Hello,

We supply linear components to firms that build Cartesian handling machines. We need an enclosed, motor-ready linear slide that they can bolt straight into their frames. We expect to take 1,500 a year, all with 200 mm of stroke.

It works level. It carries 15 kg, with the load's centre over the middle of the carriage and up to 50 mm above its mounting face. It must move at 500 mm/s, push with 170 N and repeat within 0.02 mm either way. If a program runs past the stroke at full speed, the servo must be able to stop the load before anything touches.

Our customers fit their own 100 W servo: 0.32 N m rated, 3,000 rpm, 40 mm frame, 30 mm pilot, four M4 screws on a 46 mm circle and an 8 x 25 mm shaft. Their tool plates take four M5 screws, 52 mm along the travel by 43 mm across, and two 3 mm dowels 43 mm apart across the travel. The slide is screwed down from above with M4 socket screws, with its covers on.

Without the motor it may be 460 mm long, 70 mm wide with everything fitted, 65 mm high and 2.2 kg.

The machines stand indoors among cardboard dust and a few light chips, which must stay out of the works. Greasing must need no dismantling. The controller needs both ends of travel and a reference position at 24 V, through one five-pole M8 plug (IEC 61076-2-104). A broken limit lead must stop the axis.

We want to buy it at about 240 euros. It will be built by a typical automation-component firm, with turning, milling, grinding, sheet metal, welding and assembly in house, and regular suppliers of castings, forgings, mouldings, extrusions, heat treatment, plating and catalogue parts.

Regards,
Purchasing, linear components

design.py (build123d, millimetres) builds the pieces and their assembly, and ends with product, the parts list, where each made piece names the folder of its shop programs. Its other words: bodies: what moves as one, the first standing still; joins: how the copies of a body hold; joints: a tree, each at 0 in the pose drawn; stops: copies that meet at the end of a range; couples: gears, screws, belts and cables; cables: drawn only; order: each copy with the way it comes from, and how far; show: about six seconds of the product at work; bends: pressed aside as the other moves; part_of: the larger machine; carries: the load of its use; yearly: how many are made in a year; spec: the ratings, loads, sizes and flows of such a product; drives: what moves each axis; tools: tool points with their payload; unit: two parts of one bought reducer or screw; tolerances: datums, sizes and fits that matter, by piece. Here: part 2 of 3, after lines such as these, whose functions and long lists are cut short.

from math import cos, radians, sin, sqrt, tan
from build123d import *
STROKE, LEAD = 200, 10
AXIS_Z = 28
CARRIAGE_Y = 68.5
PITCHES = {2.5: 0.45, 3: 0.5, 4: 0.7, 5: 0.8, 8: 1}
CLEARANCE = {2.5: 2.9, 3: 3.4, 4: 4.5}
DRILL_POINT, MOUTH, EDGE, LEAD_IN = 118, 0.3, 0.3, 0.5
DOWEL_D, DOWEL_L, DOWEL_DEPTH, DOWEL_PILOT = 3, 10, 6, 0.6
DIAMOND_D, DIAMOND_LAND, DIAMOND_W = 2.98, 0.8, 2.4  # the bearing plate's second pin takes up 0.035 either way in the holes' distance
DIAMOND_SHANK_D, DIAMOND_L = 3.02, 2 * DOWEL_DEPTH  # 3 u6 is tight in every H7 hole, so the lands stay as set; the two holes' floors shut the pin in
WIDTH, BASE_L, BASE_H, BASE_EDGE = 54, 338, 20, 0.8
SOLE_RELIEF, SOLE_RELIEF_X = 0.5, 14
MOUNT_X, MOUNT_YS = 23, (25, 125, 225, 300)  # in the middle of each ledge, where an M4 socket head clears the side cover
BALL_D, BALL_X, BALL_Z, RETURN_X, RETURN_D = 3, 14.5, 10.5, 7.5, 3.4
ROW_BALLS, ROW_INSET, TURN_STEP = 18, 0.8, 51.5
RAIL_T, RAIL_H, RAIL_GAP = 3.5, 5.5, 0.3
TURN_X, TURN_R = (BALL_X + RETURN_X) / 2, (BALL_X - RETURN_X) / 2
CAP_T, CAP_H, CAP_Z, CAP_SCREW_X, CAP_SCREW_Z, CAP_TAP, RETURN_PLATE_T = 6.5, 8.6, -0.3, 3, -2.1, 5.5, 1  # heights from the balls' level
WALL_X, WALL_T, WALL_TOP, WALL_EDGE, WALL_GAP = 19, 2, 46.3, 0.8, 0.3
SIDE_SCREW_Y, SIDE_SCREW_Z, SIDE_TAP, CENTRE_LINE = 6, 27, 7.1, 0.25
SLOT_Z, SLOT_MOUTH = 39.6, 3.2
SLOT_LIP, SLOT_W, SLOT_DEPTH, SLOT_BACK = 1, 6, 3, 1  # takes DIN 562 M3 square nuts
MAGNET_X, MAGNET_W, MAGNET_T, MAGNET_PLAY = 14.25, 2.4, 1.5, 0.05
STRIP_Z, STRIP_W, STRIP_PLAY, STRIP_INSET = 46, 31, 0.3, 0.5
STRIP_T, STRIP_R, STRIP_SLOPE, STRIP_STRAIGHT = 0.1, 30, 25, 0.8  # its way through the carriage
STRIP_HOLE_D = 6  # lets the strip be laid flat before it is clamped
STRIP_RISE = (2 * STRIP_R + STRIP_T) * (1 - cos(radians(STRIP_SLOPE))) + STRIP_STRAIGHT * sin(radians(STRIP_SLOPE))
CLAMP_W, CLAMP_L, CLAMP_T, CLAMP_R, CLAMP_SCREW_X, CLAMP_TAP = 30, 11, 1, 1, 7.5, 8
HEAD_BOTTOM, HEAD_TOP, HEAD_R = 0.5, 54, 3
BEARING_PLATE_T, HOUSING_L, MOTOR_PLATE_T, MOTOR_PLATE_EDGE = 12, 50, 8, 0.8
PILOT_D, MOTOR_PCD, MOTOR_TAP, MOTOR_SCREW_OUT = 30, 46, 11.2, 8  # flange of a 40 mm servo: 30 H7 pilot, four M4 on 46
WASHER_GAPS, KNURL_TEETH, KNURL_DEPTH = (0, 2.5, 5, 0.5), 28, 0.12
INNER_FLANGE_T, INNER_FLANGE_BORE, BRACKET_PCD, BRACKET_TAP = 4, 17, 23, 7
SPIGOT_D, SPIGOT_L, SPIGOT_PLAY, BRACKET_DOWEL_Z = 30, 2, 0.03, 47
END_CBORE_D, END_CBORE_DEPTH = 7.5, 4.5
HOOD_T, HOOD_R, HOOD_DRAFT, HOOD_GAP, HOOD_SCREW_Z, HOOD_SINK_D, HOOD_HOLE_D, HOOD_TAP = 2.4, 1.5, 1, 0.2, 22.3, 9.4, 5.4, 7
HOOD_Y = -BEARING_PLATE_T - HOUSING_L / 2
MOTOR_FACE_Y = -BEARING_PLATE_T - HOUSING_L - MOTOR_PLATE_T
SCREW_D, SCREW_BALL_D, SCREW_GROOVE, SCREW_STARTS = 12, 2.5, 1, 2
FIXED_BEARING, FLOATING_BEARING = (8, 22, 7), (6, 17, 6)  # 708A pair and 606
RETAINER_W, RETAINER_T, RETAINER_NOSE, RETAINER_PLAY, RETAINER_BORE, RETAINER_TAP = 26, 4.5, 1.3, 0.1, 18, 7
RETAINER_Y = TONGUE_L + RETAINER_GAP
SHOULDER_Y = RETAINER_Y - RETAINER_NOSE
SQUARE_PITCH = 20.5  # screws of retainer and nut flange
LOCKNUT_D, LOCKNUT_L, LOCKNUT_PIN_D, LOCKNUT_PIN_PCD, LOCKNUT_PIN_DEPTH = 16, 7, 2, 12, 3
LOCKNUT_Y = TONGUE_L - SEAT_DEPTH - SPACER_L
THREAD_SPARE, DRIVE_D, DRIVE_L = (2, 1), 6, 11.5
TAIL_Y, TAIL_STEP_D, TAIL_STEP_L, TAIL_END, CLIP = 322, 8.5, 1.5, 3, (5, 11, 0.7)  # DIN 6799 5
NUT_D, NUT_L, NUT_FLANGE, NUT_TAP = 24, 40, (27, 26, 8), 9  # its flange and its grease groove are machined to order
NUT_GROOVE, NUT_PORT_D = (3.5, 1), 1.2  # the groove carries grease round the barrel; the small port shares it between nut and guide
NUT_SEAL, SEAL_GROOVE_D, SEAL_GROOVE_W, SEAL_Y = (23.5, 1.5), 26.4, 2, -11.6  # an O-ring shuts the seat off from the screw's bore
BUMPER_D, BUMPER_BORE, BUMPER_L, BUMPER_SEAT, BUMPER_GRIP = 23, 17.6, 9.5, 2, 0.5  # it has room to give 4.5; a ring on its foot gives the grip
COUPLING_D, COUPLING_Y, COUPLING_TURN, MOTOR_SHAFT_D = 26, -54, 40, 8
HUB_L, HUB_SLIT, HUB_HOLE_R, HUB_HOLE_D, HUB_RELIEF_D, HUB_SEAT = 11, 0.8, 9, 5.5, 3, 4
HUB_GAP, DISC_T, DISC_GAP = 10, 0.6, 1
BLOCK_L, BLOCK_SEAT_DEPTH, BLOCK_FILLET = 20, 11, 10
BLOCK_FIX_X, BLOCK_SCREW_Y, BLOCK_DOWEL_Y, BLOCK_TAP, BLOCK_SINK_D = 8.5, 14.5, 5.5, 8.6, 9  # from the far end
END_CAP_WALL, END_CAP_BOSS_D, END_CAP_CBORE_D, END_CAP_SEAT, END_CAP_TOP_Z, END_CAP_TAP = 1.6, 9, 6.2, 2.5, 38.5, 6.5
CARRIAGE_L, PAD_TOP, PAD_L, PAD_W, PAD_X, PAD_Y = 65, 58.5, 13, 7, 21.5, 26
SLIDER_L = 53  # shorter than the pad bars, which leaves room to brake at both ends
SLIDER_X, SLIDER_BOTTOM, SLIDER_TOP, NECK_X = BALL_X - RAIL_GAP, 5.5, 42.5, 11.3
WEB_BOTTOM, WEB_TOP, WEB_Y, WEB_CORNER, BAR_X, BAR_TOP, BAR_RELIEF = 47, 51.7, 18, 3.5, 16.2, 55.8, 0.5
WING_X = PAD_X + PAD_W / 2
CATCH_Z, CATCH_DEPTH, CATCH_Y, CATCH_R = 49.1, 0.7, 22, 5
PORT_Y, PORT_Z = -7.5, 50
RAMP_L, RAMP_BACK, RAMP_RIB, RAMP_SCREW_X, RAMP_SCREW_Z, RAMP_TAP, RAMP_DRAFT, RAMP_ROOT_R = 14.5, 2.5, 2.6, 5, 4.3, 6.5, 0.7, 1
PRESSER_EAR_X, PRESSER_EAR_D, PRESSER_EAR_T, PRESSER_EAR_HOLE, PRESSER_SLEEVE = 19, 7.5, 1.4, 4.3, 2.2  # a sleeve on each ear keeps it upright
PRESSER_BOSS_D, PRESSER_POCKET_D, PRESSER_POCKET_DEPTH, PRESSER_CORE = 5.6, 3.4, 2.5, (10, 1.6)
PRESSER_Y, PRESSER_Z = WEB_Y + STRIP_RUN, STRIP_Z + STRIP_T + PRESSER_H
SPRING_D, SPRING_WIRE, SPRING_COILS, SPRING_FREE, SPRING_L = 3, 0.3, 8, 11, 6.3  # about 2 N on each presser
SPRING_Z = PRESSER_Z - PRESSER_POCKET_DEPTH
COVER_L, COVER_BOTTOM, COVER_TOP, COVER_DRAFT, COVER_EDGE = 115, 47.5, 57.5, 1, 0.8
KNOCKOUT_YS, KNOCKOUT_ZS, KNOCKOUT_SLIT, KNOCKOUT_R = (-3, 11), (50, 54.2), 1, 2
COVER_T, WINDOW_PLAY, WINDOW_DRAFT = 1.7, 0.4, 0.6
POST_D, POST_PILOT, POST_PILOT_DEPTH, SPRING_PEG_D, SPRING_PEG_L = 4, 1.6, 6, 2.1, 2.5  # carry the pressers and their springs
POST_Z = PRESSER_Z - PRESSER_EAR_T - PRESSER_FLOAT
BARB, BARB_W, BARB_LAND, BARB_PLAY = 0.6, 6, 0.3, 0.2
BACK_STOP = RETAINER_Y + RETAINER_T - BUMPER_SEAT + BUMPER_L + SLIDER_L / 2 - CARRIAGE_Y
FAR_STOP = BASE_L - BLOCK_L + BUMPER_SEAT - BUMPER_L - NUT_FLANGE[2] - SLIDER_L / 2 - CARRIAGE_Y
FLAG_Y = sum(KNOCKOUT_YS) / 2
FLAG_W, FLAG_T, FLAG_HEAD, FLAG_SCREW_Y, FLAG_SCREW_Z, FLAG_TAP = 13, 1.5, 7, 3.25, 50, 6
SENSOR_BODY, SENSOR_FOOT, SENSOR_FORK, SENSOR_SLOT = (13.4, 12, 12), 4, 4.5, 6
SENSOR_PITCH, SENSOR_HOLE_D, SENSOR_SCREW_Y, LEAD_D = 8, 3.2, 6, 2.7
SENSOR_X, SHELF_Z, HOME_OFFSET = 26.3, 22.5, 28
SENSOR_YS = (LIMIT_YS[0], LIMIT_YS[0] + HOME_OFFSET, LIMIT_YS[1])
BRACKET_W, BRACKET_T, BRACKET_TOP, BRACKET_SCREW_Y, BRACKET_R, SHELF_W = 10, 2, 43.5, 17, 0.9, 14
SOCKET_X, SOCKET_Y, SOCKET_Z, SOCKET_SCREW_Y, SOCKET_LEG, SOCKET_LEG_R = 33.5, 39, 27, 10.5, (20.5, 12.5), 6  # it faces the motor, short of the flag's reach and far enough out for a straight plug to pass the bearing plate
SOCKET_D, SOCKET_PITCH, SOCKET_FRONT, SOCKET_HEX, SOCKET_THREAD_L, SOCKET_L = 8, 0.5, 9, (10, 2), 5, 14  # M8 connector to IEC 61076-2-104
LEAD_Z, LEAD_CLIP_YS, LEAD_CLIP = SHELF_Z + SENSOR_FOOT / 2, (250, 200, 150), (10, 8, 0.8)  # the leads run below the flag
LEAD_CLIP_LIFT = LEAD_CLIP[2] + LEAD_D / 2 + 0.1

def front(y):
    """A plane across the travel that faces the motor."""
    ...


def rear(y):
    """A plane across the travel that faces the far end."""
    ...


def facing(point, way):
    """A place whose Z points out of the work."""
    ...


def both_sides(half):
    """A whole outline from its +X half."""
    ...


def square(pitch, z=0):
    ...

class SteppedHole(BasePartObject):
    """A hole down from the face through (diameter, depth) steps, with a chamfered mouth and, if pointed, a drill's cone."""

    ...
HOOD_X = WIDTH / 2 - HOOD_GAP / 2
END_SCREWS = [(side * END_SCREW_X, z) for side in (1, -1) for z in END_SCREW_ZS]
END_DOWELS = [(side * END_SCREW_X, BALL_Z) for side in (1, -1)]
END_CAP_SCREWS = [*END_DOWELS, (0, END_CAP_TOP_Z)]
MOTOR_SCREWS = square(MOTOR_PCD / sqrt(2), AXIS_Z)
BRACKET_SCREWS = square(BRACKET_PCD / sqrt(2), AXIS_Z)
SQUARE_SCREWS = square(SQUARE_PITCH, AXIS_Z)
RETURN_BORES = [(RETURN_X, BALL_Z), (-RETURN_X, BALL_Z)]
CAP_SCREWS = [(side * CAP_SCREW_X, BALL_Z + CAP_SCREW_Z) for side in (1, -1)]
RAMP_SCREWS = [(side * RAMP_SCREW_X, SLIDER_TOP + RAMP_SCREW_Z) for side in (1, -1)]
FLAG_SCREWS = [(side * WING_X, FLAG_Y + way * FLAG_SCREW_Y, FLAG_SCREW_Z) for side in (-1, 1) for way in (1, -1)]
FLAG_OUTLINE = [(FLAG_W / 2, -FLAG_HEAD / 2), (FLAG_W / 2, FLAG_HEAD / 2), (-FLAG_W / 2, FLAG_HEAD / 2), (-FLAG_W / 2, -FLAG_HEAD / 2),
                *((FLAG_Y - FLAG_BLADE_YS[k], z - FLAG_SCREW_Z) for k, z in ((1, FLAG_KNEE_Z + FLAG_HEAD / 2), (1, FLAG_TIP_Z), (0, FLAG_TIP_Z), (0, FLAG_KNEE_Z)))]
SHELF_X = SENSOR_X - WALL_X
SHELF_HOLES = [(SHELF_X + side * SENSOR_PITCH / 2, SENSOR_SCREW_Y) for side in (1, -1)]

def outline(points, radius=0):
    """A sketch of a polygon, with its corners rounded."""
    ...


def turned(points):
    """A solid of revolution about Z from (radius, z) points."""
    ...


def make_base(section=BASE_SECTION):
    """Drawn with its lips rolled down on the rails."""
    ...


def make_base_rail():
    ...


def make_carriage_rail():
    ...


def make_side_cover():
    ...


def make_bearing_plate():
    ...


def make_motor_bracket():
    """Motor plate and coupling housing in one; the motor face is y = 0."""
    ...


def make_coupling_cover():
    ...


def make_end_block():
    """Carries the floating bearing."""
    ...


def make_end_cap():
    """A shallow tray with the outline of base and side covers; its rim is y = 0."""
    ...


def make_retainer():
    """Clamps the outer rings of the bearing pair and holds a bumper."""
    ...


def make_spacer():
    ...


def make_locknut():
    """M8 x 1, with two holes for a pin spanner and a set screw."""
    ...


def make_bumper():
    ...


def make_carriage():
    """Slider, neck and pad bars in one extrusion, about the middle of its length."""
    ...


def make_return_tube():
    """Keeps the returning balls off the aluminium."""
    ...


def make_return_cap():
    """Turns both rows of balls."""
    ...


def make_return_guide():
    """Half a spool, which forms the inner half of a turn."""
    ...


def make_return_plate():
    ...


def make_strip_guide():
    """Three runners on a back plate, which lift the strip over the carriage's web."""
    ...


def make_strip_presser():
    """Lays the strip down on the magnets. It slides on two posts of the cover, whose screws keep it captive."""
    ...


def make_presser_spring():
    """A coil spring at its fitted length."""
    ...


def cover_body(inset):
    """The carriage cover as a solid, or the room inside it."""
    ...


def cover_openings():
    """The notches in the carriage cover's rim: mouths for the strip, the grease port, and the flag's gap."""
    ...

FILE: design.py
def cover_slit():
    """The slit round the tab that is broken out when the flag goes on this side."""
    (y0, y1), (z0, z1) = KNOCKOUT_YS, KNOCKOUT_ZS
    with BuildPart() as slit:
        with BuildSketch(Plane.YZ.offset(WING_X)) as line:
            Polygon((y0, z1), (y0, z1 - KNOCKOUT_SLIT), (y1 - KNOCKOUT_SLIT, z1 - KNOCKOUT_SLIT), (y1 - KNOCKOUT_SLIT, z0), (y1, z0), (y1, z1), align=None)
            fillet(line.vertices().sort_by_distance((y1, z1, 0))[0], KNOCKOUT_R)
            fillet(line.vertices().sort_by_distance((y1 - KNOCKOUT_SLIT, z1 - KNOCKOUT_SLIT, 0))[0], KNOCKOUT_R - KNOCKOUT_SLIT)
        extrude(amount=3)
    return slit.part


def cover_windows():
    """The six windows for the pads; they run down to the barbs."""
    with BuildPart() as windows:
        with BuildSketch(Plane.XY.offset(CATCH_Z - BARB_PLAY)), GridLocations(2 * PAD_X, PAD_Y, 2, 3):
            Rectangle(PAD_W + WINDOW_PLAY, PAD_L + WINDOW_PLAY)
        extrude(amount=PAD_TOP - CATCH_Z, taper=-WINDOW_DRAFT)
    return windows.part


def make_carriage_cover():
    barb_top, seat = CATCH_Z - BARB_PLAY, SPRING_Z + SPRING_L
    with BuildPart() as cover:
        add(cover_body(0))
        add(cover_body(COVER_T), mode=Mode.SUBTRACT)
        for y in (PAD_Y, -PAD_Y):  # snap barbs under the corner windows
            with BuildSketch(front(y)):
                Polygon((WING_X + WINDOW_PLAY / 2, COVER_BOTTOM), (WING_X + 1, COVER_BOTTOM), (WING_X + 1, BAR_TOP), (WING_X - BARB, BAR_TOP),
                        (WING_X - BARB, barb_top - BARB_LAND), align=None)
                mirror(about=Plane.YZ)
            extrude(amount=BARB_W / 2, both=True)
        add(cover_windows(), mode=Mode.SUBTRACT)
        add(cover_openings(), mode=Mode.SUBTRACT)
        add(cover_slit(), mode=Mode.SUBTRACT)
        with GridLocations(2 * PRESSER_EAR_X, 2 * PRESSER_Y, 2, 2):  # posts for the pressers
            add(turned([(0, POST_Z + POST_PILOT_DEPTH), (POST_PILOT / 2 - 0.03, POST_Z + POST_PILOT_DEPTH), (POST_PILOT / 2 + 0.03, POST_Z), (POST_D / 2 - EDGE, POST_Z),
                        (POST_D / 2, POST_Z + EDGE), (POST_D / 2 + 0.07, BAR_TOP), (0, BAR_TOP)]))
        with GridLocations(0, 2 * PRESSER_Y, 1, 2):  # seats and pegs for their springs
            add(turned([(0, seat - SPRING_PEG_L), (SPRING_PEG_D / 2 - EDGE, seat - SPRING_PEG_L), (SPRING_PEG_D / 2, seat), (PRESSER_POCKET_D / 2, seat),
                        (PRESSER_POCKET_D / 2 + 0.03, BAR_TOP), (0, BAR_TOP)]))
    return cover.part


def strip_face(lift):
    """The strip's underside (lift 0) or top as edges in the YZ plane; it rises over the carriage."""
    hollow, crown, slope = STRIP_R + STRIP_T - lift, STRIP_R + lift, radians(STRIP_SLOPE)
    edges = [Edge.make_line((CARRIAGE_Y - WEB_Y, STRIP_RISE + lift), (CARRIAGE_Y + WEB_Y, STRIP_RISE + lift))]
    for way, end in ((-1, STRIP_INSET), (1, BASE_L - STRIP_INSET)):
        top, foot = Vector(CARRIAGE_Y + way * WEB_Y, STRIP_RISE + lift), Vector(CARRIAGE_Y + way * PRESSER_Y, lift)
        upper = top + Vector(way * sin(slope), cos(slope) - 1) * crown
        lower = foot - Vector(way * sin(slope), cos(slope) - 1) * hollow
        edges += [Edge.make_tangent_arc(top, (way, 0), upper), Edge.make_line(upper, lower), Edge.make_tangent_arc(foot, (-way, 0), lower), Edge.make_line(foot, (end, lift))]
    return edges


def make_dust_strip():
    """Flat when free, drawn as it lies through the carriage."""
    with BuildPart() as strip:
        with BuildSketch(Plane.YZ):
            with BuildLine():
                add(strip_face(0) + strip_face(STRIP_T))
                for y in (STRIP_INSET, BASE_L - STRIP_INSET):
                    Line((y, 0), (y, STRIP_T))
            make_face()
        extrude(amount=STRIP_W / 2, both=True)
        with Locations((0, BASE_L / 2, STRIP_T)), GridLocations(2 * CLAMP_SCREW_X, BASE_L - CLAMP_L, 2, 2):
            SteppedHole((STRIP_HOLE_D, STRIP_T), mouth=0)
    return strip.part


def make_strip_clamp():
    with BuildPart() as clamp:
        with BuildSketch():
            RectangleRounded(CLAMP_W, CLAMP_L - STRIP_INSET, CLAMP_R)
            with GridLocations(2 * CLAMP_SCREW_X, 0, 2, 1):
                Circle(CLEARANCE[4] / 2, mode=Mode.SUBTRACT)
        extrude(amount=CLAMP_T)
    return clamp.part


def make_flag():
    with BuildPart() as flag:
        with BuildSketch():
            add(outline(FLAG_OUTLINE, CLAMP_R))
            with GridLocations(2 * FLAG_SCREW_Y, 0, 2, 1):
                Circle(CLEARANCE[3] / 2, mode=Mode.SUBTRACT)
        extrude(amount=FLAG_T)
    return flag.part


def angle_section(reach, height):
    """A bent angle with its outer corner at the origin and its legs along X and Y."""
    with BuildSketch() as section:
        Polygon((0, height), (0, 0), (reach, 0), (reach, BRACKET_T), (BRACKET_T, BRACKET_T), (BRACKET_T, height), align=None)
        fillet(section.vertices().sort_by_distance((BRACKET_T, BRACKET_T, 0))[0], BRACKET_T)
        fillet(section.vertices().sort_by_distance((0, 0, 0))[0], 2 * BRACKET_T)
    return section.sketch


# The sensor's shelf as (x, y), from one side of the bend to the other; it reaches back to the side cover beside the upright
SHELF_ROOT, SHELF_END = 2 * BRACKET_T, BRACKET_SCREW_Y - BRACKET_W / 2 - BRACKET_T
SHELF_OUTLINE = [(SHELF_X + SHELF_W / 2, BRACKET_SCREW_Y + BRACKET_W / 2), (SHELF_X + SHELF_W / 2, -SENSOR_FORK / 2), (SHELF_X - SHELF_W / 2, -SENSOR_FORK / 2),
                 (SHELF_X - SHELF_W / 2, SHELF_END), (SHELF_ROOT + BRACKET_T, SHELF_END), (SHELF_ROOT + BRACKET_T, SHELF_END + BRACKET_T)]


def make_sensor_bracket():
    """An upright whose back is x = 0, and a shelf whose top is z = 0."""
    roots = [(SHELF_ROOT, BRACKET_SCREW_Y + way * BRACKET_W / 2) for way in (-1, 1)]
    with BuildPart() as bracket:
        with BuildSketch(front(BRACKET_SCREW_Y)), Locations((0, -BRACKET_T)):
            add(angle_section(SHELF_ROOT + LEAD_IN, BRACKET_TOP - SHELF_Z + BRACKET_T))
        extrude(amount=BRACKET_W / 2, both=True)
        fillet(bracket.edges().filter_by(Axis.X).group_by(Axis.Z)[-1], BRACKET_R)
        with BuildSketch() as shelf:
            Polygon(*reversed([*SHELF_OUTLINE, *roots]), align=None)
            fillet([corner for corner in shelf.vertices() if abs(corner.X - SHELF_ROOT) > EDGE], BRACKET_R)
        extrude(amount=BRACKET_T, dir=(0, 0, -1))
        with Locations(facing((BRACKET_T, BRACKET_SCREW_Y, SLOT_Z - SHELF_Z), (1, 0, 0))):
            SteppedHole((CLEARANCE[3], BRACKET_T), mouth=0)
        with Locations(*SHELF_HOLES):
            SteppedHole((3, BRACKET_T), mouth=0)
    return bracket.part


def make_socket_bracket():
    """An angle whose back is x = 0."""
    (reach, height), top, length = SOCKET_LEG, BRACKET_TOP - SOCKET_Z, SOCKET_SCREW_Y + BRACKET_W / 2
    with BuildPart() as bracket:
        with BuildSketch(Plane.XY):
            add(mirror(angle_section(reach, length), about=Plane.XZ, mode=Mode.PRIVATE))
        extrude(amount=height / 2, both=True)
        with Locations((0, -SOCKET_SCREW_Y, 0)):
            Box(BRACKET_T, BRACKET_W, top, align=(Align.MIN, Align.CENTER, Align.MIN))
        fillet(bracket.edges().filter_by(Axis.X).filter_by(lambda edge: edge.length < 2 * BRACKET_T and edge.center().Y < -SHELF_ROOT - LEAD_IN), BRACKET_R)
        fillet(bracket.edges().filter_by(Axis.Y).group_by(Axis.X)[-1], SOCKET_LEG_R)
        with Locations(facing((BRACKET_T, -SOCKET_SCREW_Y, SLOT_Z - SOCKET_Z), (1, 0, 0))):
            SteppedHole((CLEARANCE[3], BRACKET_T), mouth=0)
        with Locations(facing((SOCKET_X - WALL_X, 0, 0), (0, 1, 0))):
            SteppedHole((SOCKET_D, BRACKET_T), mouth=0)
    return bracket.part


# Bought parts

UP = (Align.CENTER, Align.CENTER, Align.MIN)
DOWN = (Align.CENTER, Align.CENTER, Align.MAX)
KEYS = {2.5: 2, 3: 2.5, 4: 3}
LOW_KEYS = {3: 2, 4: 2.5}


def with_socket(blank, key, top, depth):
    with BuildPart() as screw:
        add(blank)
        with BuildSketch(Plane.XY.offset(top)):
            RegularPolygon(key / 2, 6, major_radius=False)
        extrude(amount=-depth, mode=Mode.SUBTRACT)
    return screw.part


def shank(d, length):
    return [(0, -length), (0.38 * d, -length), (d / 2, 0.12 * d - length)]


def make_cap_screw(d, length):
    head = {2.5: 4.5, 3: 5.5, 4: 7}[d] / 2
    return with_socket(turned([*shank(d, length), (d / 2, 0), (head, 0), (head, 0.9 * d), (head - 0.1 * d, d), (0, d)]), KEYS[d], d, 0.55 * d)


def make_motor_screw():
    """M4 x 16, with a straight knurl on its head."""
    with BuildPart() as screw:
        add(make_cap_screw(4, 16))
        with BuildSketch(Plane.XY.offset(LEAD_IN)), PolarLocations(7 / 2, KNURL_TEETH):
            RegularPolygon(KNURL_DEPTH, 4)
        extrude(amount=4, mode=Mode.SUBTRACT)
    return screw.part


def make_collar_screw():
    """Thread-forming, 2 x 5, with a 6.5 collar under its pan head."""
    blank = turned([*shank(2, 5), (1, 0), (3.25, 0), (3.25, 0.5), (1.8, 0.5), (1.8, 1), (1.3, 1.5), (0, 1.5)])
    return with_socket(blank, 1.5, 1.5, 1)


def make_button_screw(d, length):
    head, height = 0.95 * d, 0.55 * d
    with BuildPart() as blank:
        with BuildSketch(Plane.XZ):
            with BuildLine():
                Polyline((0.4 * d, height), (0, height), *shank(d, length), (d / 2, 0), (head, 0), (head, 0.15 * height))
                RadiusArc((0.4 * d, height), (head, 0.15 * height), d)
            make_face()
        revolve(axis=Axis.Z)
    return with_socket(blank.part, LOW_KEYS[d], height, 0.6 * height)


def make_countersunk_screw(d, length):
    return with_socket(turned([*shank(d, length), (d / 2, -0.62 * d), (1.12 * d, 0), (0, 0)]), LOW_KEYS[d], 0, 0.44 * d)


def make_set_screw(d, length):
    return with_socket(turned([*shank(d, length), (d / 2, 0), (0, 0)]), d / 2, 0, 0.39 * d)


def make_dowel():
    return turned([(0, 0), (DOWEL_D / 2 - EDGE, 0), (DOWEL_D / 2, EDGE), (DOWEL_D / 2, DOWEL_L - EDGE), (DOWEL_D / 2 - EDGE, DOWEL_L), (0, DOWEL_L)])


def make_diamond_pin():
    """A round shank and a head that bears only on two lands, at +Y and -Y."""
    with BuildPart() as pin:
        add(turned([(0, 0), (DOWEL_D / 2 - EDGE, 0), (DIAMOND_SHANK_D / 2, EDGE), (DIAMOND_SHANK_D / 2, DOWEL_DEPTH - EDGE),
                    (DIAMOND_D / 2, DOWEL_DEPTH), (DIAMOND_D / 2, DIAMOND_L - LEAD_IN), (DIAMOND_D / 2 - EDGE, DIAMOND_L), (0, DIAMOND_L)]))
        with BuildSketch(Plane.XY.offset(DOWEL_DEPTH)):
            Circle(DOWEL_D)
            land = sqrt(DIAMOND_D ** 2 - DIAMOND_LAND ** 2) / 2
            Polygon(*both_sides([(DIAMOND_LAND / 2, -DOWEL_D / 2), (DIAMOND_LAND / 2, -land), (DIAMOND_W / 2, 0), (DIAMOND_LAND / 2, land), (DIAMOND_LAND / 2, DOWEL_D / 2)]),
                    align=None, mode=Mode.SUBTRACT)
        extrude(amount=DIAMOND_L, mode=Mode.SUBTRACT)
    return pin.part


def make_spring_washer():
    with BuildPart() as washer:  # DIN 127 M4
        with BuildSketch():
            Circle(7.6 / 2)
            Circle(4.1 / 2, mode=Mode.SUBTRACT)
        extrude(amount=0.9)
        with Locations((2.9, 0, 0.45)):
            Box(3, 0.25, 3, rotation=(40, 0, 0), mode=Mode.SUBTRACT)
    return washer.part


def make_square_nut():
    with BuildPart() as nut:  # DIN 562 M3
        with BuildSketch():
            Rectangle(5.5, 5.5)
            Circle(3 / 2, mode=Mode.SUBTRACT)
        extrude(amount=1.8)
    return nut.part


def make_clip():
    groove, outside, thickness = CLIP
    with BuildPart() as clip:
        with BuildSketch():
            Circle(outside / 2)
            Circle(groove / 2, mode=Mode.SUBTRACT)
            Rectangle(outside, 0.82 * groove, align=(Align.MIN, Align.CENTER), mode=Mode.SUBTRACT)
        extrude(amount=thickness)
    return clip.part


def make_ball():
    with BuildPart() as ball:
        Sphere(BALL_D / 2)
    return ball.part


def make_o_ring(bore, cord):
    with BuildPart() as ring:
        Torus((bore + cord) / 2, cord / 2)
    return ring.part


def make_inner_ring(bore, outside, width):
    land = bore / 2 + 0.16 * (outside - bore)
    return turned([(bore / 2, 0), (land, 0), (land, width), (bore / 2, width)])


def make_outer_ring(bore, outside, width):
    """The outer ring with the balls and shields that it holds."""
    land, rim, r = bore / 2 + 0.16 * (outside - bore) + 0.05, outside / 2 - 0.15 * (outside - bore), outside / 2
    return turned([(land, LEAD_IN), (rim, LEAD_IN), (rim, 0), (r - EDGE, 0), (r, EDGE), (r, width - EDGE), (r - EDGE, width), (rim, width), (rim, width - LEAD_IN), (land, width - LEAD_IN)])


def make_ball_screw():
    """Rolled 12 x 10, with machined ends."""
    journal, tail, length = FIXED_BEARING[0] / 2, FLOATING_BEARING[0] / 2, TAIL_Y - SHOULDER_Y
    thread_end = LOCKNUT_Y - LOCKNUT_L - THREAD_SPARE[1] - SHOULDER_Y
    groove, end = length + FLOATING_BEARING[2], length + FLOATING_BEARING[2] + TAIL_END
    turn = Edge.make_helix(LEAD, LEAD, (SCREW_D + SCREW_BALL_D) / 2 - SCREW_GROOVE)
    with BuildPart() as race:
        with BuildSketch(Plane(origin=turn @ 0, z_dir=turn % 0)):
            Circle(SCREW_BALL_D / 2)
        sweep(path=turn, is_frenet=True)
    with BuildPart() as screw:
        add(turned([(0, thread_end - DRIVE_L), (DRIVE_D / 2 - EDGE, thread_end - DRIVE_L), (DRIVE_D / 2, thread_end - DRIVE_L + EDGE), (DRIVE_D / 2, thread_end),
                    (journal - LEAD_IN, thread_end), (journal, thread_end + LEAD_IN), (journal, 0), (SCREW_D / 2, 0),
                    (SCREW_D / 2, length - TAIL_STEP_L), (TAIL_STEP_D / 2, length - TAIL_STEP_L), (TAIL_STEP_D / 2, length), (tail, length),
                    (tail, groove), (CLIP[0] / 2, groove), (CLIP[0] / 2, groove + CLIP[2] + 0.05), (tail, groove + CLIP[2] + 0.05),
                    (tail, end - EDGE), (tail - EDGE, end), (0, end)]))
        with Locations(*((0, 0, LEAD * (k + 0.4)) for k in range(int(length // LEAD)))), PolarLocations(0, SCREW_STARTS, start_angle=90):
            add(race.part, mode=Mode.SUBTRACT)
    return screw.part


def make_ball_nut():
    """Its flange's back is z = 0."""
    wide, high, thick = NUT_FLANGE
    with BuildPart() as nut:
        with BuildSketch():
            RectangleRounded(wide, high, HEAD_R)
        extrude(amount=thick)
        with BuildSketch():
            Circle(NUT_D / 2)
        extrude(amount=-NUT_L)
        chamfer(nut.edges().group_by(Axis.Z)[0], LEAD_IN)
        with Locations((0, 0, thick), facing((0, 0, -NUT_L), (0, 0, -1))):
            SteppedHole((SCREW_D + 5, LEAD_IN), (SCREW_D + 0.1, NUT_L), mouth=0)
        with Locations((0, 0, thick)), Locations(*square(SQUARE_PITCH)):
            SteppedHole((CLEARANCE[3], thick), mouth=0)
        with BuildSketch(Plane.XY.offset(PORT_Y - SLIDER_L / 2)):
            Circle(NUT_D / 2)
            Circle(NUT_D / 2 - NUT_GROOVE[1], mode=Mode.SUBTRACT)
        extrude(amount=NUT_GROOVE[0] / 2, both=True, mode=Mode.SUBTRACT)
        with Locations(facing((0, -NUT_D / 2, PORT_Y - SLIDER_L / 2), (0, -1, 0))):
            SteppedHole((NUT_PORT_D, NUT_D / 2), mouth=0)
    return nut.part


def make_coupling_hub(bore):
    """A slit clamp hub; its outer face is z = 0 and its screw lies along X."""
    with BuildPart() as hub:
        with BuildSketch():
            Circle(COUPLING_D / 2)
        extrude(amount=-HUB_L)
        chamfer(hub.edges().filter_by(GeomType.CIRCLE), EDGE)
        with BuildSketch():
            Circle(bore / 2)
            with Locations((0, -HUB_HOLE_R)):
                Circle(HUB_RELIEF_D / 2)
                Rectangle(HUB_SLIT, COUPLING_D, align=(Align.CENTER, Align.MIN))
        extrude(amount=-HUB_L, mode=Mode.SUBTRACT)
        with PolarLocations(HUB_HOLE_R, 2):
            SteppedHole((HUB_HOLE_D, HUB_L - 3), mouth=0)
        with Locations(facing((COUPLING_D / 2, HUB_HOLE_R, -HUB_L / 2), (1, 0, 0))):
            SteppedHole((4.8, COUPLING_D / 2 - HUB_SEAT), (CLEARANCE[2.5], COUPLING_D / 2), (2.5, COUPLING_D), mouth=0)
    return hub.part


def make_disc_pack():
    """Two packs of flexing discs with a ring between them, so that the shafts may be offset; each pack has two bolted spacers to each side."""
    ring = HUB_GAP / 2 - DISC_T - 2 * DISC_GAP
    with BuildPart() as pack:
        with BuildSketch():
            Circle(COUPLING_D / 2)
            Circle(SCREW_D / 2, mode=Mode.SUBTRACT)
        extrude(amount=ring, both=True)
        for way, turn in ((1, 0), (-1, 90)):
            with BuildSketch(Plane.XY.offset(way * (ring + DISC_GAP))):
                Circle(COUPLING_D / 2 - LEAD_IN)
                Circle(SCREW_D / 2, mode=Mode.SUBTRACT)
            extrude(amount=way * DISC_T)
            for level, angle in ((ring + DISC_GAP / 2, turn + 90), ((HUB_GAP - DISC_GAP) / 2, turn)):
                with Locations((0, 0, way * level)), PolarLocations(HUB_HOLE_R, 2, start_angle=angle):
                    Cylinder(HUB_HOLE_D / 2, DISC_GAP)
    return pack.part


def make_magnet():
    with BuildPart() as magnet:
        Box(MAGNET_W, BASE_L - 2 * STRIP_INSET, MAGNET_T, align=DOWN)
    return magnet.part


def make_grease_nipple():
    """Flush funnel type, M4."""
    return turned([(0.6, -4), (1.6, -4), (2, -3.6), (2, 0), (2.7, 0), (2.7, 1), (2.4, 1.3), (1.9, 1.3), (0.6, 0.2)])

def make_sensor():
    """A fork on a foot with two screw holes; its beam is y = 0, and its lead leaves the foot toward -Y."""
    wide, long, high = SENSOR_BODY
    with BuildPart() as sensor:
        with BuildSketch():
            with Locations((0, (SENSOR_FORK - long) / 2)):
                RectangleRounded(wide, long, LEAD_IN)
            with Locations((0, -SENSOR_SCREW_Y)), GridLocations(SENSOR_PITCH, 0, 2, 1):
                Circle(SENSOR_HOLE_D / 2, mode=Mode.SUBTRACT)
        extrude(amount=SENSOR_FOOT)
        with BuildSketch():
            RectangleRounded(wide, SENSOR_FORK, LEAD_IN)
        extrude(amount=high)
        with Locations((0, 0, high)):
            Box(SENSOR_SLOT, long, SENSOR_SLOT, align=DOWN, mode=Mode.SUBTRACT)
    return sensor.part


def make_socket():
    """Five keyed pins in a threaded shell: +24 V, 0 V and the three signals. Its flange's back is z = 0; a boot covers the solder cups."""
    shell, boot = SOCKET_D / 2, (SOCKET_D - SOCKET_PITCH) / 2 - 0.05
    with BuildPart() as socket:
        add(turned([(0, -SOCKET_L), (boot, -SOCKET_L), (boot, -SOCKET_THREAD_L), (shell, -SOCKET_THREAD_L), (shell, SOCKET_FRONT - EDGE), (shell - EDGE, SOCKET_FRONT),
                    (shell - 1, SOCKET_FRONT), (shell - 1, SOCKET_HEX[1]), (0, SOCKET_HEX[1])]))
        with BuildSketch():
            RegularPolygon(SOCKET_HEX[0] / 2, 6, major_radius=False)
        extrude(amount=SOCKET_HEX[1])
        with BuildSketch(Plane.XY.offset(SOCKET_HEX[1])):
            with PolarLocations(1.6, 5):
                Circle(0.5)
            with Locations((1 - shell, 0)):
                Rectangle(1.2, 1)
        extrude(amount=SOCKET_FRONT - SOCKET_HEX[1] - 1)
    return socket.part


def make_lead_clip():
    """A split ring on an adhesive pad; the lead runs along X."""
    with BuildPart() as clip:
        Box(*LEAD_CLIP, align=UP)
        with BuildSketch(Plane.YZ), Locations((0, LEAD_CLIP_LIFT)):
            Circle(LEAD_CLIP_LIFT - 0.1)
            Circle(LEAD_CLIP_LIFT - LEAD_CLIP[2], mode=Mode.SUBTRACT)
            Rectangle(0.6 * LEAD_D, 2 * LEAD_D, align=(Align.CENTER, Align.MIN), mode=Mode.SUBTRACT)
        extrude(amount=LEAD_D, both=True)
    return clip.part


def ball_circuit(side):
    """Centres of one circuit's balls: the loaded row, the return row, and the turns at the motor end and the far end."""
    reach = SLIDER_L / 2 - ROW_INSET
    row = [CARRIAGE_Y - reach + 2 * reach * k / (ROW_BALLS - 1) for k in range(ROW_BALLS)]
    turns = [(side * (TURN_X + TURN_R * sin(radians(a))), CARRIAGE_Y + way * (SLIDER_L / 2 + TURN_R * cos(radians(a))), BALL_Z)
             for way in (-1, 1) for a in (-TURN_STEP, 0, TURN_STEP)]
    return [(side * x, y, BALL_Z) for x in (BALL_X, RETURN_X) for y in row] + turns


def on(plane, spots):
    """Places at (x, z) on a plane across the travel."""
    return [Plane(origin=(x, plane.origin.Y, z), x_dir=plane.x_dir, z_dir=plane.z_dir).location for x, z in spots]


if __name__ == "__main__":
    SIDES = (1, -1)
    AXIS = [(0, AXIS_Z)]
    ENDS = [front(CARRIAGE_Y - SLIDER_L / 2), rear(CARRIAGE_Y + SLIDER_L / 2)]
    CLAMP_YS = (CLAMP_L / 2, BASE_L - CLAMP_L / 2)
    PRESSER_YS = (CARRIAGE_Y - PRESSER_Y, CARRIAGE_Y + PRESSER_Y)
    SLOT_YS = (*(y - BRACKET_SCREW_Y for y in SENSOR_YS), SOCKET_Y + SOCKET_SCREW_Y)
    motor_hub_at = on(front(COUPLING_Y), AXIS)[0] * Rot(0, 0, COUPLING_TURN)
    screw_hub_at = on(rear(COUPLING_Y + 2 * HUB_L + HUB_GAP), AXIS)[0] * Rot(0, 0, 90 - COUPLING_TURN)
    hub_screw_at = facing((HUB_SEAT, HUB_HOLE_R, -HUB_L / 2), (1, 0, 0))
    pair_ys = [SHOULDER_Y - k * FIXED_BEARING[2] for k in (2, 1)]

    base_rail, carriage_rail, side_cover, magnet = make_base_rail(), make_carriage_rail(), make_side_cover(), make_magnet()
    return_cap, return_guide, return_plate, ball = make_return_cap(), make_return_guide(), make_return_plate(), make_ball()
    return_tube, strip_guide, presser, clamp, bumper = make_return_tube(), make_strip_guide(), make_strip_presser(), make_strip_clamp(), make_bumper()
    sensor, sensor_bracket, square_nut, dowel, washer = make_sensor(), make_sensor_bracket(), make_square_nut(), make_dowel(), make_spring_washer()
    inner_ring, outer_ring = make_inner_ring(*FIXED_BEARING), make_outer_ring(*FIXED_BEARING)
    m4x16, m3x12, m3x10, m3x8 = make_cap_screw(4, 16), make_cap_screw(3, 12), make_cap_screw(3, 10), make_cap_screw(3, 8)
    m3x16, m25x12, m25x8 = make_cap_screw(3, 16), make_cap_screw(2.5, 12), make_cap_screw(2.5, 8)
    button4x8, button3x6, button3x5, lead_clip = make_button_screw(4, 8), make_button_screw(3, 6), make_button_screw(3, 5), make_lead_clip()
    sunk4x8, sunk4x12 = make_countersunk_screw(4, 8), make_countersunk_screw(4, 12)
    motor_screw, collar_screw, presser_spring = make_motor_screw(), make_collar_screw(), make_presser_spring()

    assembly = Compound(children=[
        Location((0, 0, 0)) * make_base(),  # Base-1
        *[Plane(origin=(s * (BALL_X + RAIL_GAP), BASE_L / 2, BALL_Z), x_dir=(0, 0, 1), z_dir=(-s, 0, 0)).location * base_rail for s in SIDES],  # Base rail
        *[Location((0, BASE_L / 2, 0), (0, 0, turn)) * side_cover for turn in (0, 180)],  # Side cover
        *[facing((s * WALL_X, y, SIDE_SCREW_Z), (s, 0, 0)) * button4x8 for s in SIDES for y in (SIDE_SCREW_Y, BASE_L - SIDE_SCREW_Y)],  # Side cover screw
        *[Location((s * MAGNET_X, BASE_L / 2, STRIP_Z)) * magnet for s in SIDES],  # Magnet strip
        Location((0, 0, STRIP_Z)) * make_dust_strip(),  # Dust strip-1
        *[Location((0, y, STRIP_Z + STRIP_T)) * clamp for y in CLAMP_YS],  # Strip clamp
        *[Location((s * CLAMP_SCREW_X, y, STRIP_Z + STRIP_T + CLAMP_T)) * button4x8 for y in CLAMP_YS for s in SIDES],  # Clamp screw
        Location((0, 0, 0)) * make_bearing_plate(),  # Bearing plate-1
        *[place * m4x16 for place in on(front(END_CBORE_DEPTH - BEARING_PLATE_T), END_SCREWS)],  # Bearing plate screw
        on(front(DOWEL_L / 2), END_DOWELS)[0] * dowel,  # Dowel-1
        on(front(DOWEL_DEPTH), END_DOWELS)[1] * make_diamond_pin(),  # Diamond pin-1
        on(front(DOWEL_L / 2 - BEARING_PLATE_T), [(0, BRACKET_DOWEL_Z)])[0] * dowel,  # Dowel-2
        *[Location((s * BLOCK_FIX_X, BASE_L - BLOCK_DOWEL_Y, SOLE_RELIEF)) * dowel for s in SIDES],  # Dowel
        *[on(rear(y), AXIS)[0] * outer_ring for y in pair_ys],  # Thrust bearing outer ring
        *[on(rear(y), AXIS)[0] * inner_ring for y in pair_ys],  # Thrust bearing inner ring
        on(rear(RETAINER_Y), AXIS)[0] * make_retainer(),  # Retainer-1
        *[place * m3x10 for place in on(rear(RETAINER_Y + RETAINER_T), SQUARE_SCREWS)],  # Retainer screw
        *[on(plane, AXIS)[0] * bumper for plane in (rear(RETAINER_Y + RETAINER_T - BUMPER_SEAT), front(BASE_L - BLOCK_L + BUMPER_SEAT))],  # Bumper
        Location((0, MOTOR_FACE_Y, 0)) * make_motor_bracket(),  # Motor bracket-1
        *[place * m3x12 for place in on(front(-BEARING_PLATE_T - INNER_FLANGE_T), BRACKET_SCREWS)],  # Motor bracket screw
        *[place * motor_screw for place in on(front(MOTOR_FACE_Y - MOTOR_SCREW_OUT), MOTOR_SCREWS)],  # Motor screw
        *[on(front(MOTOR_FACE_Y - gap), [spot])[0] * washer for spot, gap in zip(MOTOR_SCREWS, WASHER_GAPS)],  # Spring washer
        Location((0, HOOD_Y, 0)) * make_coupling_cover(),  # Coupling cover-1
        *[facing((s * (HOOD_X - (HOOD_SINK_D - 2.24 * 4) / 2), HOOD_Y, HOOD_SCREW_Z), (s, 0, 0)) * sunk4x8 for s in SIDES],  # Coupling cover screw
        Location((0, BASE_L, 0)) * make_end_block(),  # End block-1
        *[facing((s * BLOCK_FIX_X, BASE_L - BLOCK_SCREW_Y, SOLE_RELIEF + (BLOCK_SINK_D - 2.24 * 4) / 2), (0, 0, -1)) * sunk4x12 for s in SIDES],  # End block screw
        on(rear(TAIL_Y), AXIS)[0] * make_outer_ring(*FLOATING_BEARING),  # Tail bearing outer ring-1
        on(rear(TAIL_Y), AXIS)[0] * make_inner_ring(*FLOATING_BEARING),  # Tail bearing inner ring-1
        on(rear(TAIL_Y + FLOATING_BEARING[2]), AXIS)[0] * Rot(0, 0, -90) * make_clip(),  # Clip-1
        Location((0, BASE_L, 0)) * make_end_cap(),  # End cap-1
        *[place * m3x8 for place in on(rear(BASE_L + END_CAP_SEAT), END_CAP_SCREWS)],  # End cap screw
        on(rear(SHOULDER_Y), AXIS)[0] * make_ball_screw(),  # Ball screw-1
        on(rear(LOCKNUT_Y), AXIS)[0] * make_spacer(),  # Spacer-1
        on(front(LOCKNUT_Y), AXIS)[0] * make_locknut(),  # Locknut-1
        Location((0, LOCKNUT_Y - LOCKNUT_L / 2, AXIS_Z + LOCKNUT_D / 2)) * make_set_screw(3, 4),  # Locknut set screw-1
        motor_hub_at * make_coupling_hub(MOTOR_SHAFT_D),  # Motor hub-1
        motor_hub_at * Pos(0, 0, -HUB_L - HUB_GAP / 2) * make_disc_pack(),  # Disc pack-1
        screw_hub_at * make_coupling_hub(DRIVE_D),  # Screw hub-1
        *[place * hub_screw_at * m25x12 for place in (motor_hub_at, screw_hub_at)],  # Hub screw
        Location((0, CARRIAGE_Y, 0)) * make_carriage(),  # Carriage-1
        *[Location((s * SLIDER_X, CARRIAGE_Y, BALL_Z), (0, 90 * s, 0)) * carriage_rail for s in SIDES],  # Carriage rail
        *[Location((x, CARRIAGE_Y, z)) * return_tube for x, z in RETURN_BORES],  # Return tube
        *[Location(centre) * ball for s in SIDES for centre in ball_circuit(s)],  # Ball
        *[place * return_guide for end in ENDS for place in on(end, [(TURN_X, BALL_Z), (-TURN_X, BALL_Z)])],  # Return guide
        *[on(end, [(0, BALL_Z)])[0] * return_cap for end in ENDS],  # Return cap
        *[on(end.offset(CAP_T), [(0, BALL_Z)])[0] * return_plate for end in ENDS],  # Return plate
        *[place * m25x12 for end in ENDS for place in on(end.offset(CAP_T + RETURN_PLATE_T), CAP_SCREWS)],  # Return cap screw
        on(ENDS[1], AXIS)[0] * make_ball_nut(),  # Ball nut-1
        *[place * m3x16 for place in on(ENDS[1].offset(NUT_FLANGE[2]), SQUARE_SCREWS)],  # Ball nut screw
        on(rear(CARRIAGE_Y + SEAL_Y), AXIS)[0] * make_o_ring(*NUT_SEAL),  # Nut seal-1
        facing((WING_X, CARRIAGE_Y + PORT_Y, PORT_Z), (1, 0, 0)) * make_grease_nipple(),  # Grease nipple-1
        facing((0, CARRIAGE_Y + PORT_Y, SLIDER_BOTTOM), (0, 0, -1)) * make_set_screw(5, 4),  # Grease plug-1
        *[Location((0, CARRIAGE_Y + way * WEB_Y, SLIDER_TOP), (0, 0, 90 - 90 * way)) * strip_guide for way in (-1, 1)],  # Strip guide
        *[place * m25x8 for plane in (front(CARRIAGE_Y - WEB_Y), rear(CARRIAGE_Y + WEB_Y)) for place in on(plane.offset(RAMP_BACK), RAMP_SCREWS)],  # Strip guide screw
        *[Location((0, y, PRESSER_Z)) * presser for y in PRESSER_YS],  # Strip presser
        *[Location((0, y, SPRING_Z)) * presser_spring for y in PRESSER_YS],  # Presser spring
        *[facing((s * PRESSER_EAR_X, y, POST_Z), (0, 0, -1)) * collar_screw for y in PRESSER_YS for s in SIDES],  # Presser screw
        Location((0, CARRIAGE_Y, 0)) * make_carriage_cover(),  # Carriage cover-1
        Plane(origin=(-WING_X, CARRIAGE_Y + FLAG_Y, FLAG_SCREW_Z), x_dir=(0, -1, 0), z_dir=(-1, 0, 0)).location * make_flag(),  # Flag-1
        *[facing((x - FLAG_T, CARRIAGE_Y + y, z), (-1, 0, 0)) * button3x6 for x, y, z in FLAG_SCREWS[:2]],  # Flag screw
        *[Location((-WALL_X, y, SHELF_Z), (0, 0, 180)) * sensor_bracket for y in SENSOR_YS],  # Sensor bracket
        Location((-WALL_X, SOCKET_Y, SOCKET_Z), (0, 0, 180)) * make_socket_bracket(),  # Socket bracket-1
        *[facing((SLOT_LIP - WALL_X, y, SLOT_Z), (1, 0, 0)) * square_nut for y in SLOT_YS],  # Slot nut
        *[facing((-WALL_X - BRACKET_T, y, SLOT_Z), (-1, 0, 0)) * button3x5 for y in SLOT_YS],  # Slot screw
        *[Location((-SENSOR_X, y, SHELF_Z)) * sensor for y in SENSOR_YS],  # Sensor
        on(front(SOCKET_Y), [(-SOCKET_X, SOCKET_Z)])[0] * make_socket(),  # Sensor socket-1
        *[Location((-WALL_X - x, beam - y, SHELF_Z + SENSOR_FOOT)) * button3x6 for beam in SENSOR_YS for x, y in SHELF_HOLES],  # Sensor screw
        *[Plane(origin=(-WALL_X, y, LEAD_Z), x_dir=(0, -1, 0), z_dir=(-1, 0, 0)).location * lead_clip for y in LEAD_CLIP_YS],  # Lead clip
    ])


def copies(name, count, first=1):
    return [f"{name}-{k}" for k in range(first, first + count)]


def made(folder, material, finish, **more):
    return {"folder": folder, "material": material, "finish": finish, **more}


def put(names, way, travel):
    return {"put": [names] if isinstance(names, str) else names, "from": way, "travel": travel}


def turns(travel):
    """The screw's angle for a travel of the carriage."""
    return 360 * travel / LEAD


def sensor_lead(k):
    """A sensor's lead: through the clips if it is the far one, bowed clear of the mounting screws, then outside the other sensors and into the socket's boot."""
    foot, outside = SENSOR_BODY[1] - SENSOR_FORK / 2, -SENSOR_X - SHELF_W / 2 - LEAD_D / 2
    points = [[-SENSOR_X, SENSOR_YS[k] - foot, LEAD_Z]]
    if SENSOR_YS[k] > LEAD_CLIP_YS[0]:
        clips = [[-WALL_X - LEAD_CLIP_LIFT, y + way * LEAD_CLIP[0] / 2, LEAD_Z] for y in LEAD_CLIP_YS for way in (1, -1)]
        bows = [[-WIDTH / 2 - LEAD_D / 2, y, LEAD_Z] for y in MOUNT_YS if LEAD_CLIP_YS[-1] < y < LEAD_CLIP_YS[0]]
        points += sorted(clips + bows, key=lambda point: -point[1])
    points += [[outside, y - back, LEAD_Z + (k - 1) * (LEAD_D + EDGE)] for y in reversed(SENSOR_YS[:k]) for back in (-SENSOR_FORK / 2, foot)]
    angle = radians(-120 * k)
    points.append([0.6 * LEAD_D * cos(angle) - SOCKET_X, SOCKET_Y + SOCKET_L, SOCKET_Z + 0.6 * LEAD_D * sin(angle)])
    return {"d": LEAD_D, "finish": "black rubber", "through": [["frame", point, FROM_MOTOR] for point in points]}


FROM_MOTOR, FROM_FAR, ABOVE, BELOW, NEAR, FAR_SIDE = [0, -1, 0], [0, 1, 0], [0, 0, 1], [0, 0, -1], [1, 0, 0], [-1, 0, 0]
CIRCUIT = 2 * ROW_BALLS + 6
LOADED = [copies("Ball", ROW_BALLS, 1 + k * CIRCUIT) for k in (0, 1)]
RETURNING = [copies("Ball", ROW_BALLS, 1 + ROW_BALLS + k * CIRCUIT) for k in (0, 1)]
TURNING = [copies("Ball", 6, 1 + 2 * ROW_BALLS + k * CIRCUIT) for k in (0, 1)]
LOCKED_IN_CARRIAGE = (("Ball nut screw", 4), ("Return cap screw", 4), ("Strip guide screw", 4), ("Flag screw", 2), ("Grease plug", 1))
ANODISED, PALE_GREY = "aluminium", "#d8dcd6 plastic"
BALL_SCREW, COUPLING = "ball screw 1210 C7, rolled, 58-62 HRC, with flanged nut and machined ends", "double disc clamp coupling 26 x 32, bores 6 and 8, 2 N m, 0.15 offset"
THRUST_BEARING, TAIL_BEARING = "angular contact ball bearing 708A 8x22x7, from a matched DB pair with light preload", "deep groove ball bearing 606ZZ 6x17x6"
HUB_THREAD = [{"male": False, "d": 2.5, "pitch": PITCHES[2.5], "from": [-HUB_SLIT / 2, HUB_HOLE_R, -HUB_L / 2], "to": [-HUB_HOLE_R, HUB_HOLE_R, -HUB_L / 2]}]

product = {
    "name": "Enclosed ball screw slide, 200 mm stroke",
    "yearly": 1500,
    "part_of": "Cartesian handling machine",
    "pieces": {
        "Base": made("base", "aluminium 6063-T6", ANODISED, set=True),
        "Base rail": made("base_rail", "bearing steel 100Cr6", "steel"),
        "Side cover": made("side_cover", "aluminium 6063-T6", ANODISED),
        "Dust strip": made("dust_strip", "stainless spring steel 301", "stainless steel", flexible=True),
        "Strip clamp": made("strip_clamp", "stainless steel 304", "stainless steel"),
        "Bearing plate": made("bearing_plate", "aluminium 6061-T6", ANODISED),
        "Retainer": made("retainer", "steel C45", "blackened steel"),
        "Bumper": made("bumper", "TPU", "#b0502a plastic"),
        "Motor bracket": made("motor_bracket", "aluminium 6061-T6", ANODISED),
        "Coupling cover": made("coupling_cover", "ABS", PALE_GREY),
        "End block": made("end_block", "aluminium 6061-T6", ANODISED),
        "End cap": made("end_cap", "ABS", PALE_GREY),
        "Spacer": made("spacer", "steel C45", "blackened steel"),
        "Locknut": made("locknut", "steel C45", "blackened steel"),
        "Carriage": made("carriage", "aluminium 6061-T6", ANODISED),
        "Carriage rail": made("carriage_rail", "bearing steel 100Cr6", "steel"),
        "Return tube": made("return_tube", "acetal (POM)", "black plastic"),
        "Return guide": made("return_guide", "acetal (POM)", "black plastic"),
        "Return cap": made("return_cap", "acetal (POM)", "black plastic"),
        "Return plate": made("return_plate", "stainless steel 304", "stainless steel"),
        "Strip guide": made("strip_guide", "acetal (POM)", "black plastic"),
        "Strip presser": made("strip_presser", "acetal (POM)", "black plastic"),
        "Presser spring": made("presser_spring", "stainless steel 304", "stainless steel"),
        "Carriage cover": made("carriage_cover", "ABS", PALE_GREY),
        "Flag": made("flag", "stainless steel 304", "stainless steel"),
        "Sensor bracket": made("sensor_bracket", "steel DC01", "zinc steel"),
        "Socket bracket": made("socket_bracket", "steel DC01", "zinc steel"),
        "Ball screw": {"bought": BALL_SCREW, "finish": "steel", "material": "steel", "grams": 260,
                       "threads": [{"male": True, "d": 8, "pitch": PITCHES[8], "from": [0, 0, LOCKNUT_Y + THREAD_SPARE[0] - SHOULDER_Y], "to": [0, 0, LOCKNUT_Y - LOCKNUT_L - THREAD_SPARE[1] - SHOULDER_Y]}]},
        "Ball nut": {"bought": BALL_SCREW, "finish": "steel", "material": "steel", "grams": 125},
        "Thrust bearing outer ring": {"bought": THRUST_BEARING, "finish": "steel", "material": "steel", "grams": 8},
        "Thrust bearing inner ring": {"bought": THRUST_BEARING, "finish": "steel", "material": "steel", "grams": 4},
        "Tail bearing outer ring": {"bought": TAIL_BEARING, "finish": "steel", "material": "steel", "grams": 4},
        "Tail bearing inner ring": {"bought": TAIL_BEARING, "finish": "steel", "material": "steel", "grams": 2},
        "Motor hub": {"bought": COUPLING, "finish": "aluminium", "material": "aluminium", "grams": 12, "threads": HUB_THREAD},
        "Screw hub": {"bought": COUPLING, "finish": "aluminium", "material": "aluminium", "grams": 12, "threads": HUB_THREAD},
        "Disc pack": {"bought": COUPLING, "finish": "stainless steel", "material": "stainless steel", "grams": 11},
        "Magnet strip": {"bought": "flexible ferrite magnet strip 2.4 x 1.5", "finish": "#3a3230 plastic", "material": "bonded ferrite", "grams": 4.5},
        "Grease nipple": {"bought": "flush grease nipple M4", "finish": "brass", "material": "brass", "grams": 0.6,
                          "threads": [{"male": True, "d": 4, "pitch": PITCHES[4], "from": [0, 0, 0], "to": [0, 0, -4]}]},
        "Sensor": {"bought": "slot photoelectric sensor, L-shaped, 13.4 x 12 x 12, 6 mm slot, NPN, 5-24 V DC 15 mA, with lead", "finish": "black plastic", "material": "PC", "grams": 3},
        "Sensor socket": {"bought": "M8 5-pole panel connector, B-coded, for the 24 V DC supply and three signals, 30 V 3 A, solder cups with boot", "finish": "nickel", "material": "brass", "grams": 5,
                          "threads": [{"male": True, "d": SOCKET_D, "pitch": SOCKET_PITCH, "from": [0, 0, 0], "to": [0, 0, -SOCKET_THREAD_L]}]},
        "Lead clip": {"bought": "self-adhesive cable clip 10 x 8 for a 3 mm lead", "finish": "black plastic", "material": "PA6", "grams": 0.1},
        "Presser screw": {"bought": "thread-forming screw for plastics 2 x 5, pan head with 6.5 collar", "finish": "zinc steel", "material": "steel", "grams": 0.3,
                          "threads": [{"male": True, "d": 2, "pitch": -0.8, "from": [0, 0, 0], "to": [0, 0, -5]}]},
        "Nut seal": {"bought": "ORING 23.5x1.5", "material": "rubber NBR"},
        "Slot nut": {"bought": "DIN562 M3 square nut", "finish": "zinc steel", "material": "steel", "grams": 0.3,
                     "threads": [{"male": False, "d": 3, "pitch": PITCHES[3], "from": [0, 0, 0], "to": [0, 0, 1.8]}]},
        "Spring washer": {"bought": "DIN127 M4 spring washer", "finish": "stainless steel", "material": "stainless steel", "grams": 0.2},
        "Ball": {"bought": "BALL 3"},  # picked in steps of 0.005 for a light preload, drawn at their nominal size
        "Clip": {"bought": "DIN6799 5"},
        "Dowel": {"bought": "ISO2338 3x10"},
        "Diamond pin": {"bought": "diamond locating pin, straight, hardened, shank 3 u6 x 6, head 2.98 x 6", "finish": "steel", "material": "steel", "grams": 0.55},
        "Motor screw": {"bought": "ISO4762 M4x16", "finish": "stainless steel"},
        "Bearing plate screw": {"bought": "ISO4762 M4x16"},
        "Motor bracket screw": {"bought": "ISO4762 M3x12"},
        "Ball nut screw": {"bought": "ISO4762 M3x16"},
        "Retainer screw": {"bought": "ISO4762 M3x10"},  # tightened crosswise to 0.5 N m over the drag of its patch; more dishes the retainer
        "End cap screw": {"bought": "ISO4762 M3x8"},
        "Return cap screw": {"bought": "ISO4762 M2.5x12"},
        "Hub screw": {"bought": "ISO4762 M2.5x12"},
        "Strip guide screw": {"bought": "ISO4762 M2.5x8"},
        "Sensor screw": {"bought": "ISO7380 M3x6", "finish": "stainless steel"},
        "Side cover screw": {"bought": "ISO7380 M4x8", "finish": "stainless steel"},
        "Clamp screw": {"bought": "ISO7380 M4x8", "finish": "stainless steel"},
        "Flag screw": {"bought": "ISO7380 M3x6", "finish": "stainless steel"},
        "Slot screw": {"bought": "ISO7380 M3x5", "finish": "stainless steel"},
        "Coupling cover screw": {"bought": "ISO10642 M4x8", "finish": "stainless steel"},
        "End block screw": {"bought": "ISO10642 M4x12"},
        "Locknut set screw": {"bought": "ISO4026 M3x4"},  # its tip is brass, to spare the thread
        "Grease plug": {"bought": "ISO4026 M5x4"},
    },
    "bodies": {
        "frame": ["Base-1"],
        "screw": ["Ball screw-1", *copies("Thrust bearing inner ring", 2), "Tail bearing inner ring-1", "Clip-1", "Spacer-1", "Locknut-1", "Locknut set screw-1",
                  "Motor hub-1", "Disc pack-1", "Screw hub-1", *copies("Hub screw", 2)],
        "carriage": ["Carriage-1", *copies("Carriage rail", 2), *copies("Ball", 2 * CIRCUIT), *copies("Return guide", 4), *copies("Return cap", 2),
                     *copies("Return tube", 2), *copies("Return plate", 2), *copies("Return cap screw", 4), "Ball nut-1", *copies("Ball nut screw", 4), "Nut seal-1",
                     "Grease nipple-1", "Grease plug-1", *copies("Strip guide", 2), *copies("Strip guide screw", 4), *copies("Strip presser", 2), *copies("Presser spring", 2),
                     *copies("Presser screw", 4), "Carriage cover-1", "Flag-1", *copies("Flag screw", 2)],
    },
    "joins": [
        # The base's lips are extruded open and rolled down onto its rails
        *[[f"Base rail-{k}", "Base-1", "crimp"] for k in (1, 2)],
        *[[f"Carriage rail-{k}", "Carriage-1", "glue"] for k in (1, 2)],
        *[[f"Magnet strip-{k}", f"Side cover-{k}", "glue"] for k in (1, 2)],
        *[[f"Lead clip-{k}", "Side cover-2", "glue"] for k in (1, 2, 3)],
        # The round dowels are m6 in H7, a transition fit, and are set with retaining compound
        *[[f"Dowel-{k}", "Base-1", "press"] for k in (1, 3)],
        ["Dowel-2", "Bearing plate-1", "press"],
        ["Dowel-4", "End block-1", "press"],
        ["Diamond pin-1", "Base-1", "press"],
        # These threads carry a blue locking patch, which a key still undoes, and no glue
        *[[screw, "Carriage-1", "glue"] for name, count in LOCKED_IN_CARRIAGE for screw in copies(name, count)],
        *[[screw, "Bearing plate-1", "glue"] for screw in copies("Retainer screw", 4)],
        *[[screw, "Motor bracket-1", "glue"] for screw in copies("Motor screw", 4)],
        ["Locknut set screw-1", "Locknut-1", "glue"],
        ["Bumper-1", "Retainer-1", "press"],
        ["Bumper-2", "End block-1", "press"],
        ["Carriage cover-1", "Carriage-1", "snap"],
        ["Clip-1", "Ball screw-1", "snap"],
        ["Tail bearing inner ring-1", "Ball screw-1", "press"],  # k5 on the bought screw's tail, drawn at its nominal size
        ["Screw hub-1", "Ball screw-1", "clamp"],
    ],
    "joints": [
        {"name": "slide", "type": "slide", "on": "frame", "moves": "carriage", "at": [0, CARRIAGE_Y, BALL_Z], "axis": FROM_FAR, "range": [BACK_STOP, FAR_STOP]},
        {"name": "screw", "type": "hinge", "on": "frame", "moves": "screw", "at": [0, SHOULDER_Y - FIXED_BEARING[2], AXIS_Z], "axis": FROM_MOTOR,
         "range": [turns(BACK_STOP), turns(FAR_STOP)]},
    ],
    "couples": [{"follows": "slide", "drive": "screw", "ratio": LEAD / 360, "between": ["Ball nut-1", "Ball screw-1"], "unit": True}],
    "stops": [{"joint": "slide", "at": BACK_STOP, "between": ["Carriage-1", "Bumper-1"]},
              {"joint": "slide", "at": FAR_STOP, "between": ["Ball nut-1", "Bumper-2"]}],
    "bends": [["Dust strip-1", other] for other in ("Carriage-1", "Carriage cover-1", *copies("Strip guide", 2), *copies("Strip presser", 2), *copies("Presser spring", 2),
                                                    *copies("Strip guide screw", 4))],
    "drives": [],
    "tools": [{"on": "Carriage-1", "at": [0, CARRIAGE_Y, PAD_TOP], "payload_kg": 15}],
    "carries": [{"on": ["Carriage-1"], "newtons": 150}],
    # The axis is sold without its motor, so it has no drives; the servo's power, encoder and brake cables and the stop button belong to the user's drive.
    # Supply rail: 24 V DC, 45 mA, from that drive through the socket (+24 V, 0 V) to all three sensors.
    # Lead 1: motor-end limit to pin 2. Lead 2: home to pin 4. Lead 3: far limit to pin 5. Their supply cores share pin 1 (+24 V) and pin 3 (0 V), as in IEC 60947-5-2; the outputs conduct when lit, so a broken lead stops the axis.
    "cables": [sensor_lead(k) for k in range(len(SENSOR_YS))],
    "order": [
        {"put": ["Base-1"]},
        put(copies("Base rail", 2), FROM_FAR, BASE_L + 5),
        put(["Dowel-1", "Diamond pin-1"], FROM_MOTOR, 15),
        *[{"group": f"return {k}", "steps": [
            {"put": [f"Return cap-{k}"]},
            *[put([turn[3 * k - 3 + n] for turn in TURNING], way, 10) for n in (1, 0, 2)],
            put(copies("Return guide", 2, 2 * k - 1), way, 10)]} for k, way in ((1, FROM_FAR), (2, FROM_MOTOR))],
        {"group": "carriage", "steps": [
            {"put": ["Carriage-1"]},
            put("Carriage rail-1", NEAR, 10),
            put("Carriage rail-2", FAR_SIDE, 10),
            put("Grease plug-1", BELOW, 10),
            put("Grease nipple-1", NEAR, 10),
            put("Nut seal-1", FROM_FAR, SLIDER_L),
            put(copies("Return tube", 2), FROM_FAR, SLIDER_L + 5),
            put("@return 1", FROM_MOTOR, 15),
            put("Return plate-1", FROM_MOTOR, 15),
            put(copies("Return cap screw", 2), FROM_MOTOR, 20),
            *[put([row[k] for row in RETURNING], FROM_FAR, SLIDER_L + 5) for k in range(ROW_BALLS)],
            put("Strip guide-1", FROM_MOTOR, 25),
            put("Strip guide-2", FROM_FAR, 25),
            put(copies("Strip guide screw", 2), FROM_MOTOR, 30),
            put(copies("Strip guide screw", 2, 3), FROM_FAR, 30)]},
        # The base stands on its motor end, and the loaded rows are fed down between the raceways, where they can't fall out
        put("@carriage", FROM_FAR, BASE_L),
        *[put([row[k] for row in LOADED], FROM_FAR, BASE_L) for k in range(ROW_BALLS)],
        put("@return 2", FROM_FAR, BASE_L),
        put("Return plate-2", FROM_FAR, BASE_L),
        put(copies("Return cap screw", 2, 3), FROM_FAR, BASE_L),
        put(["Ball screw-1", "Ball nut-1"], FROM_FAR, BASE_L + 45),
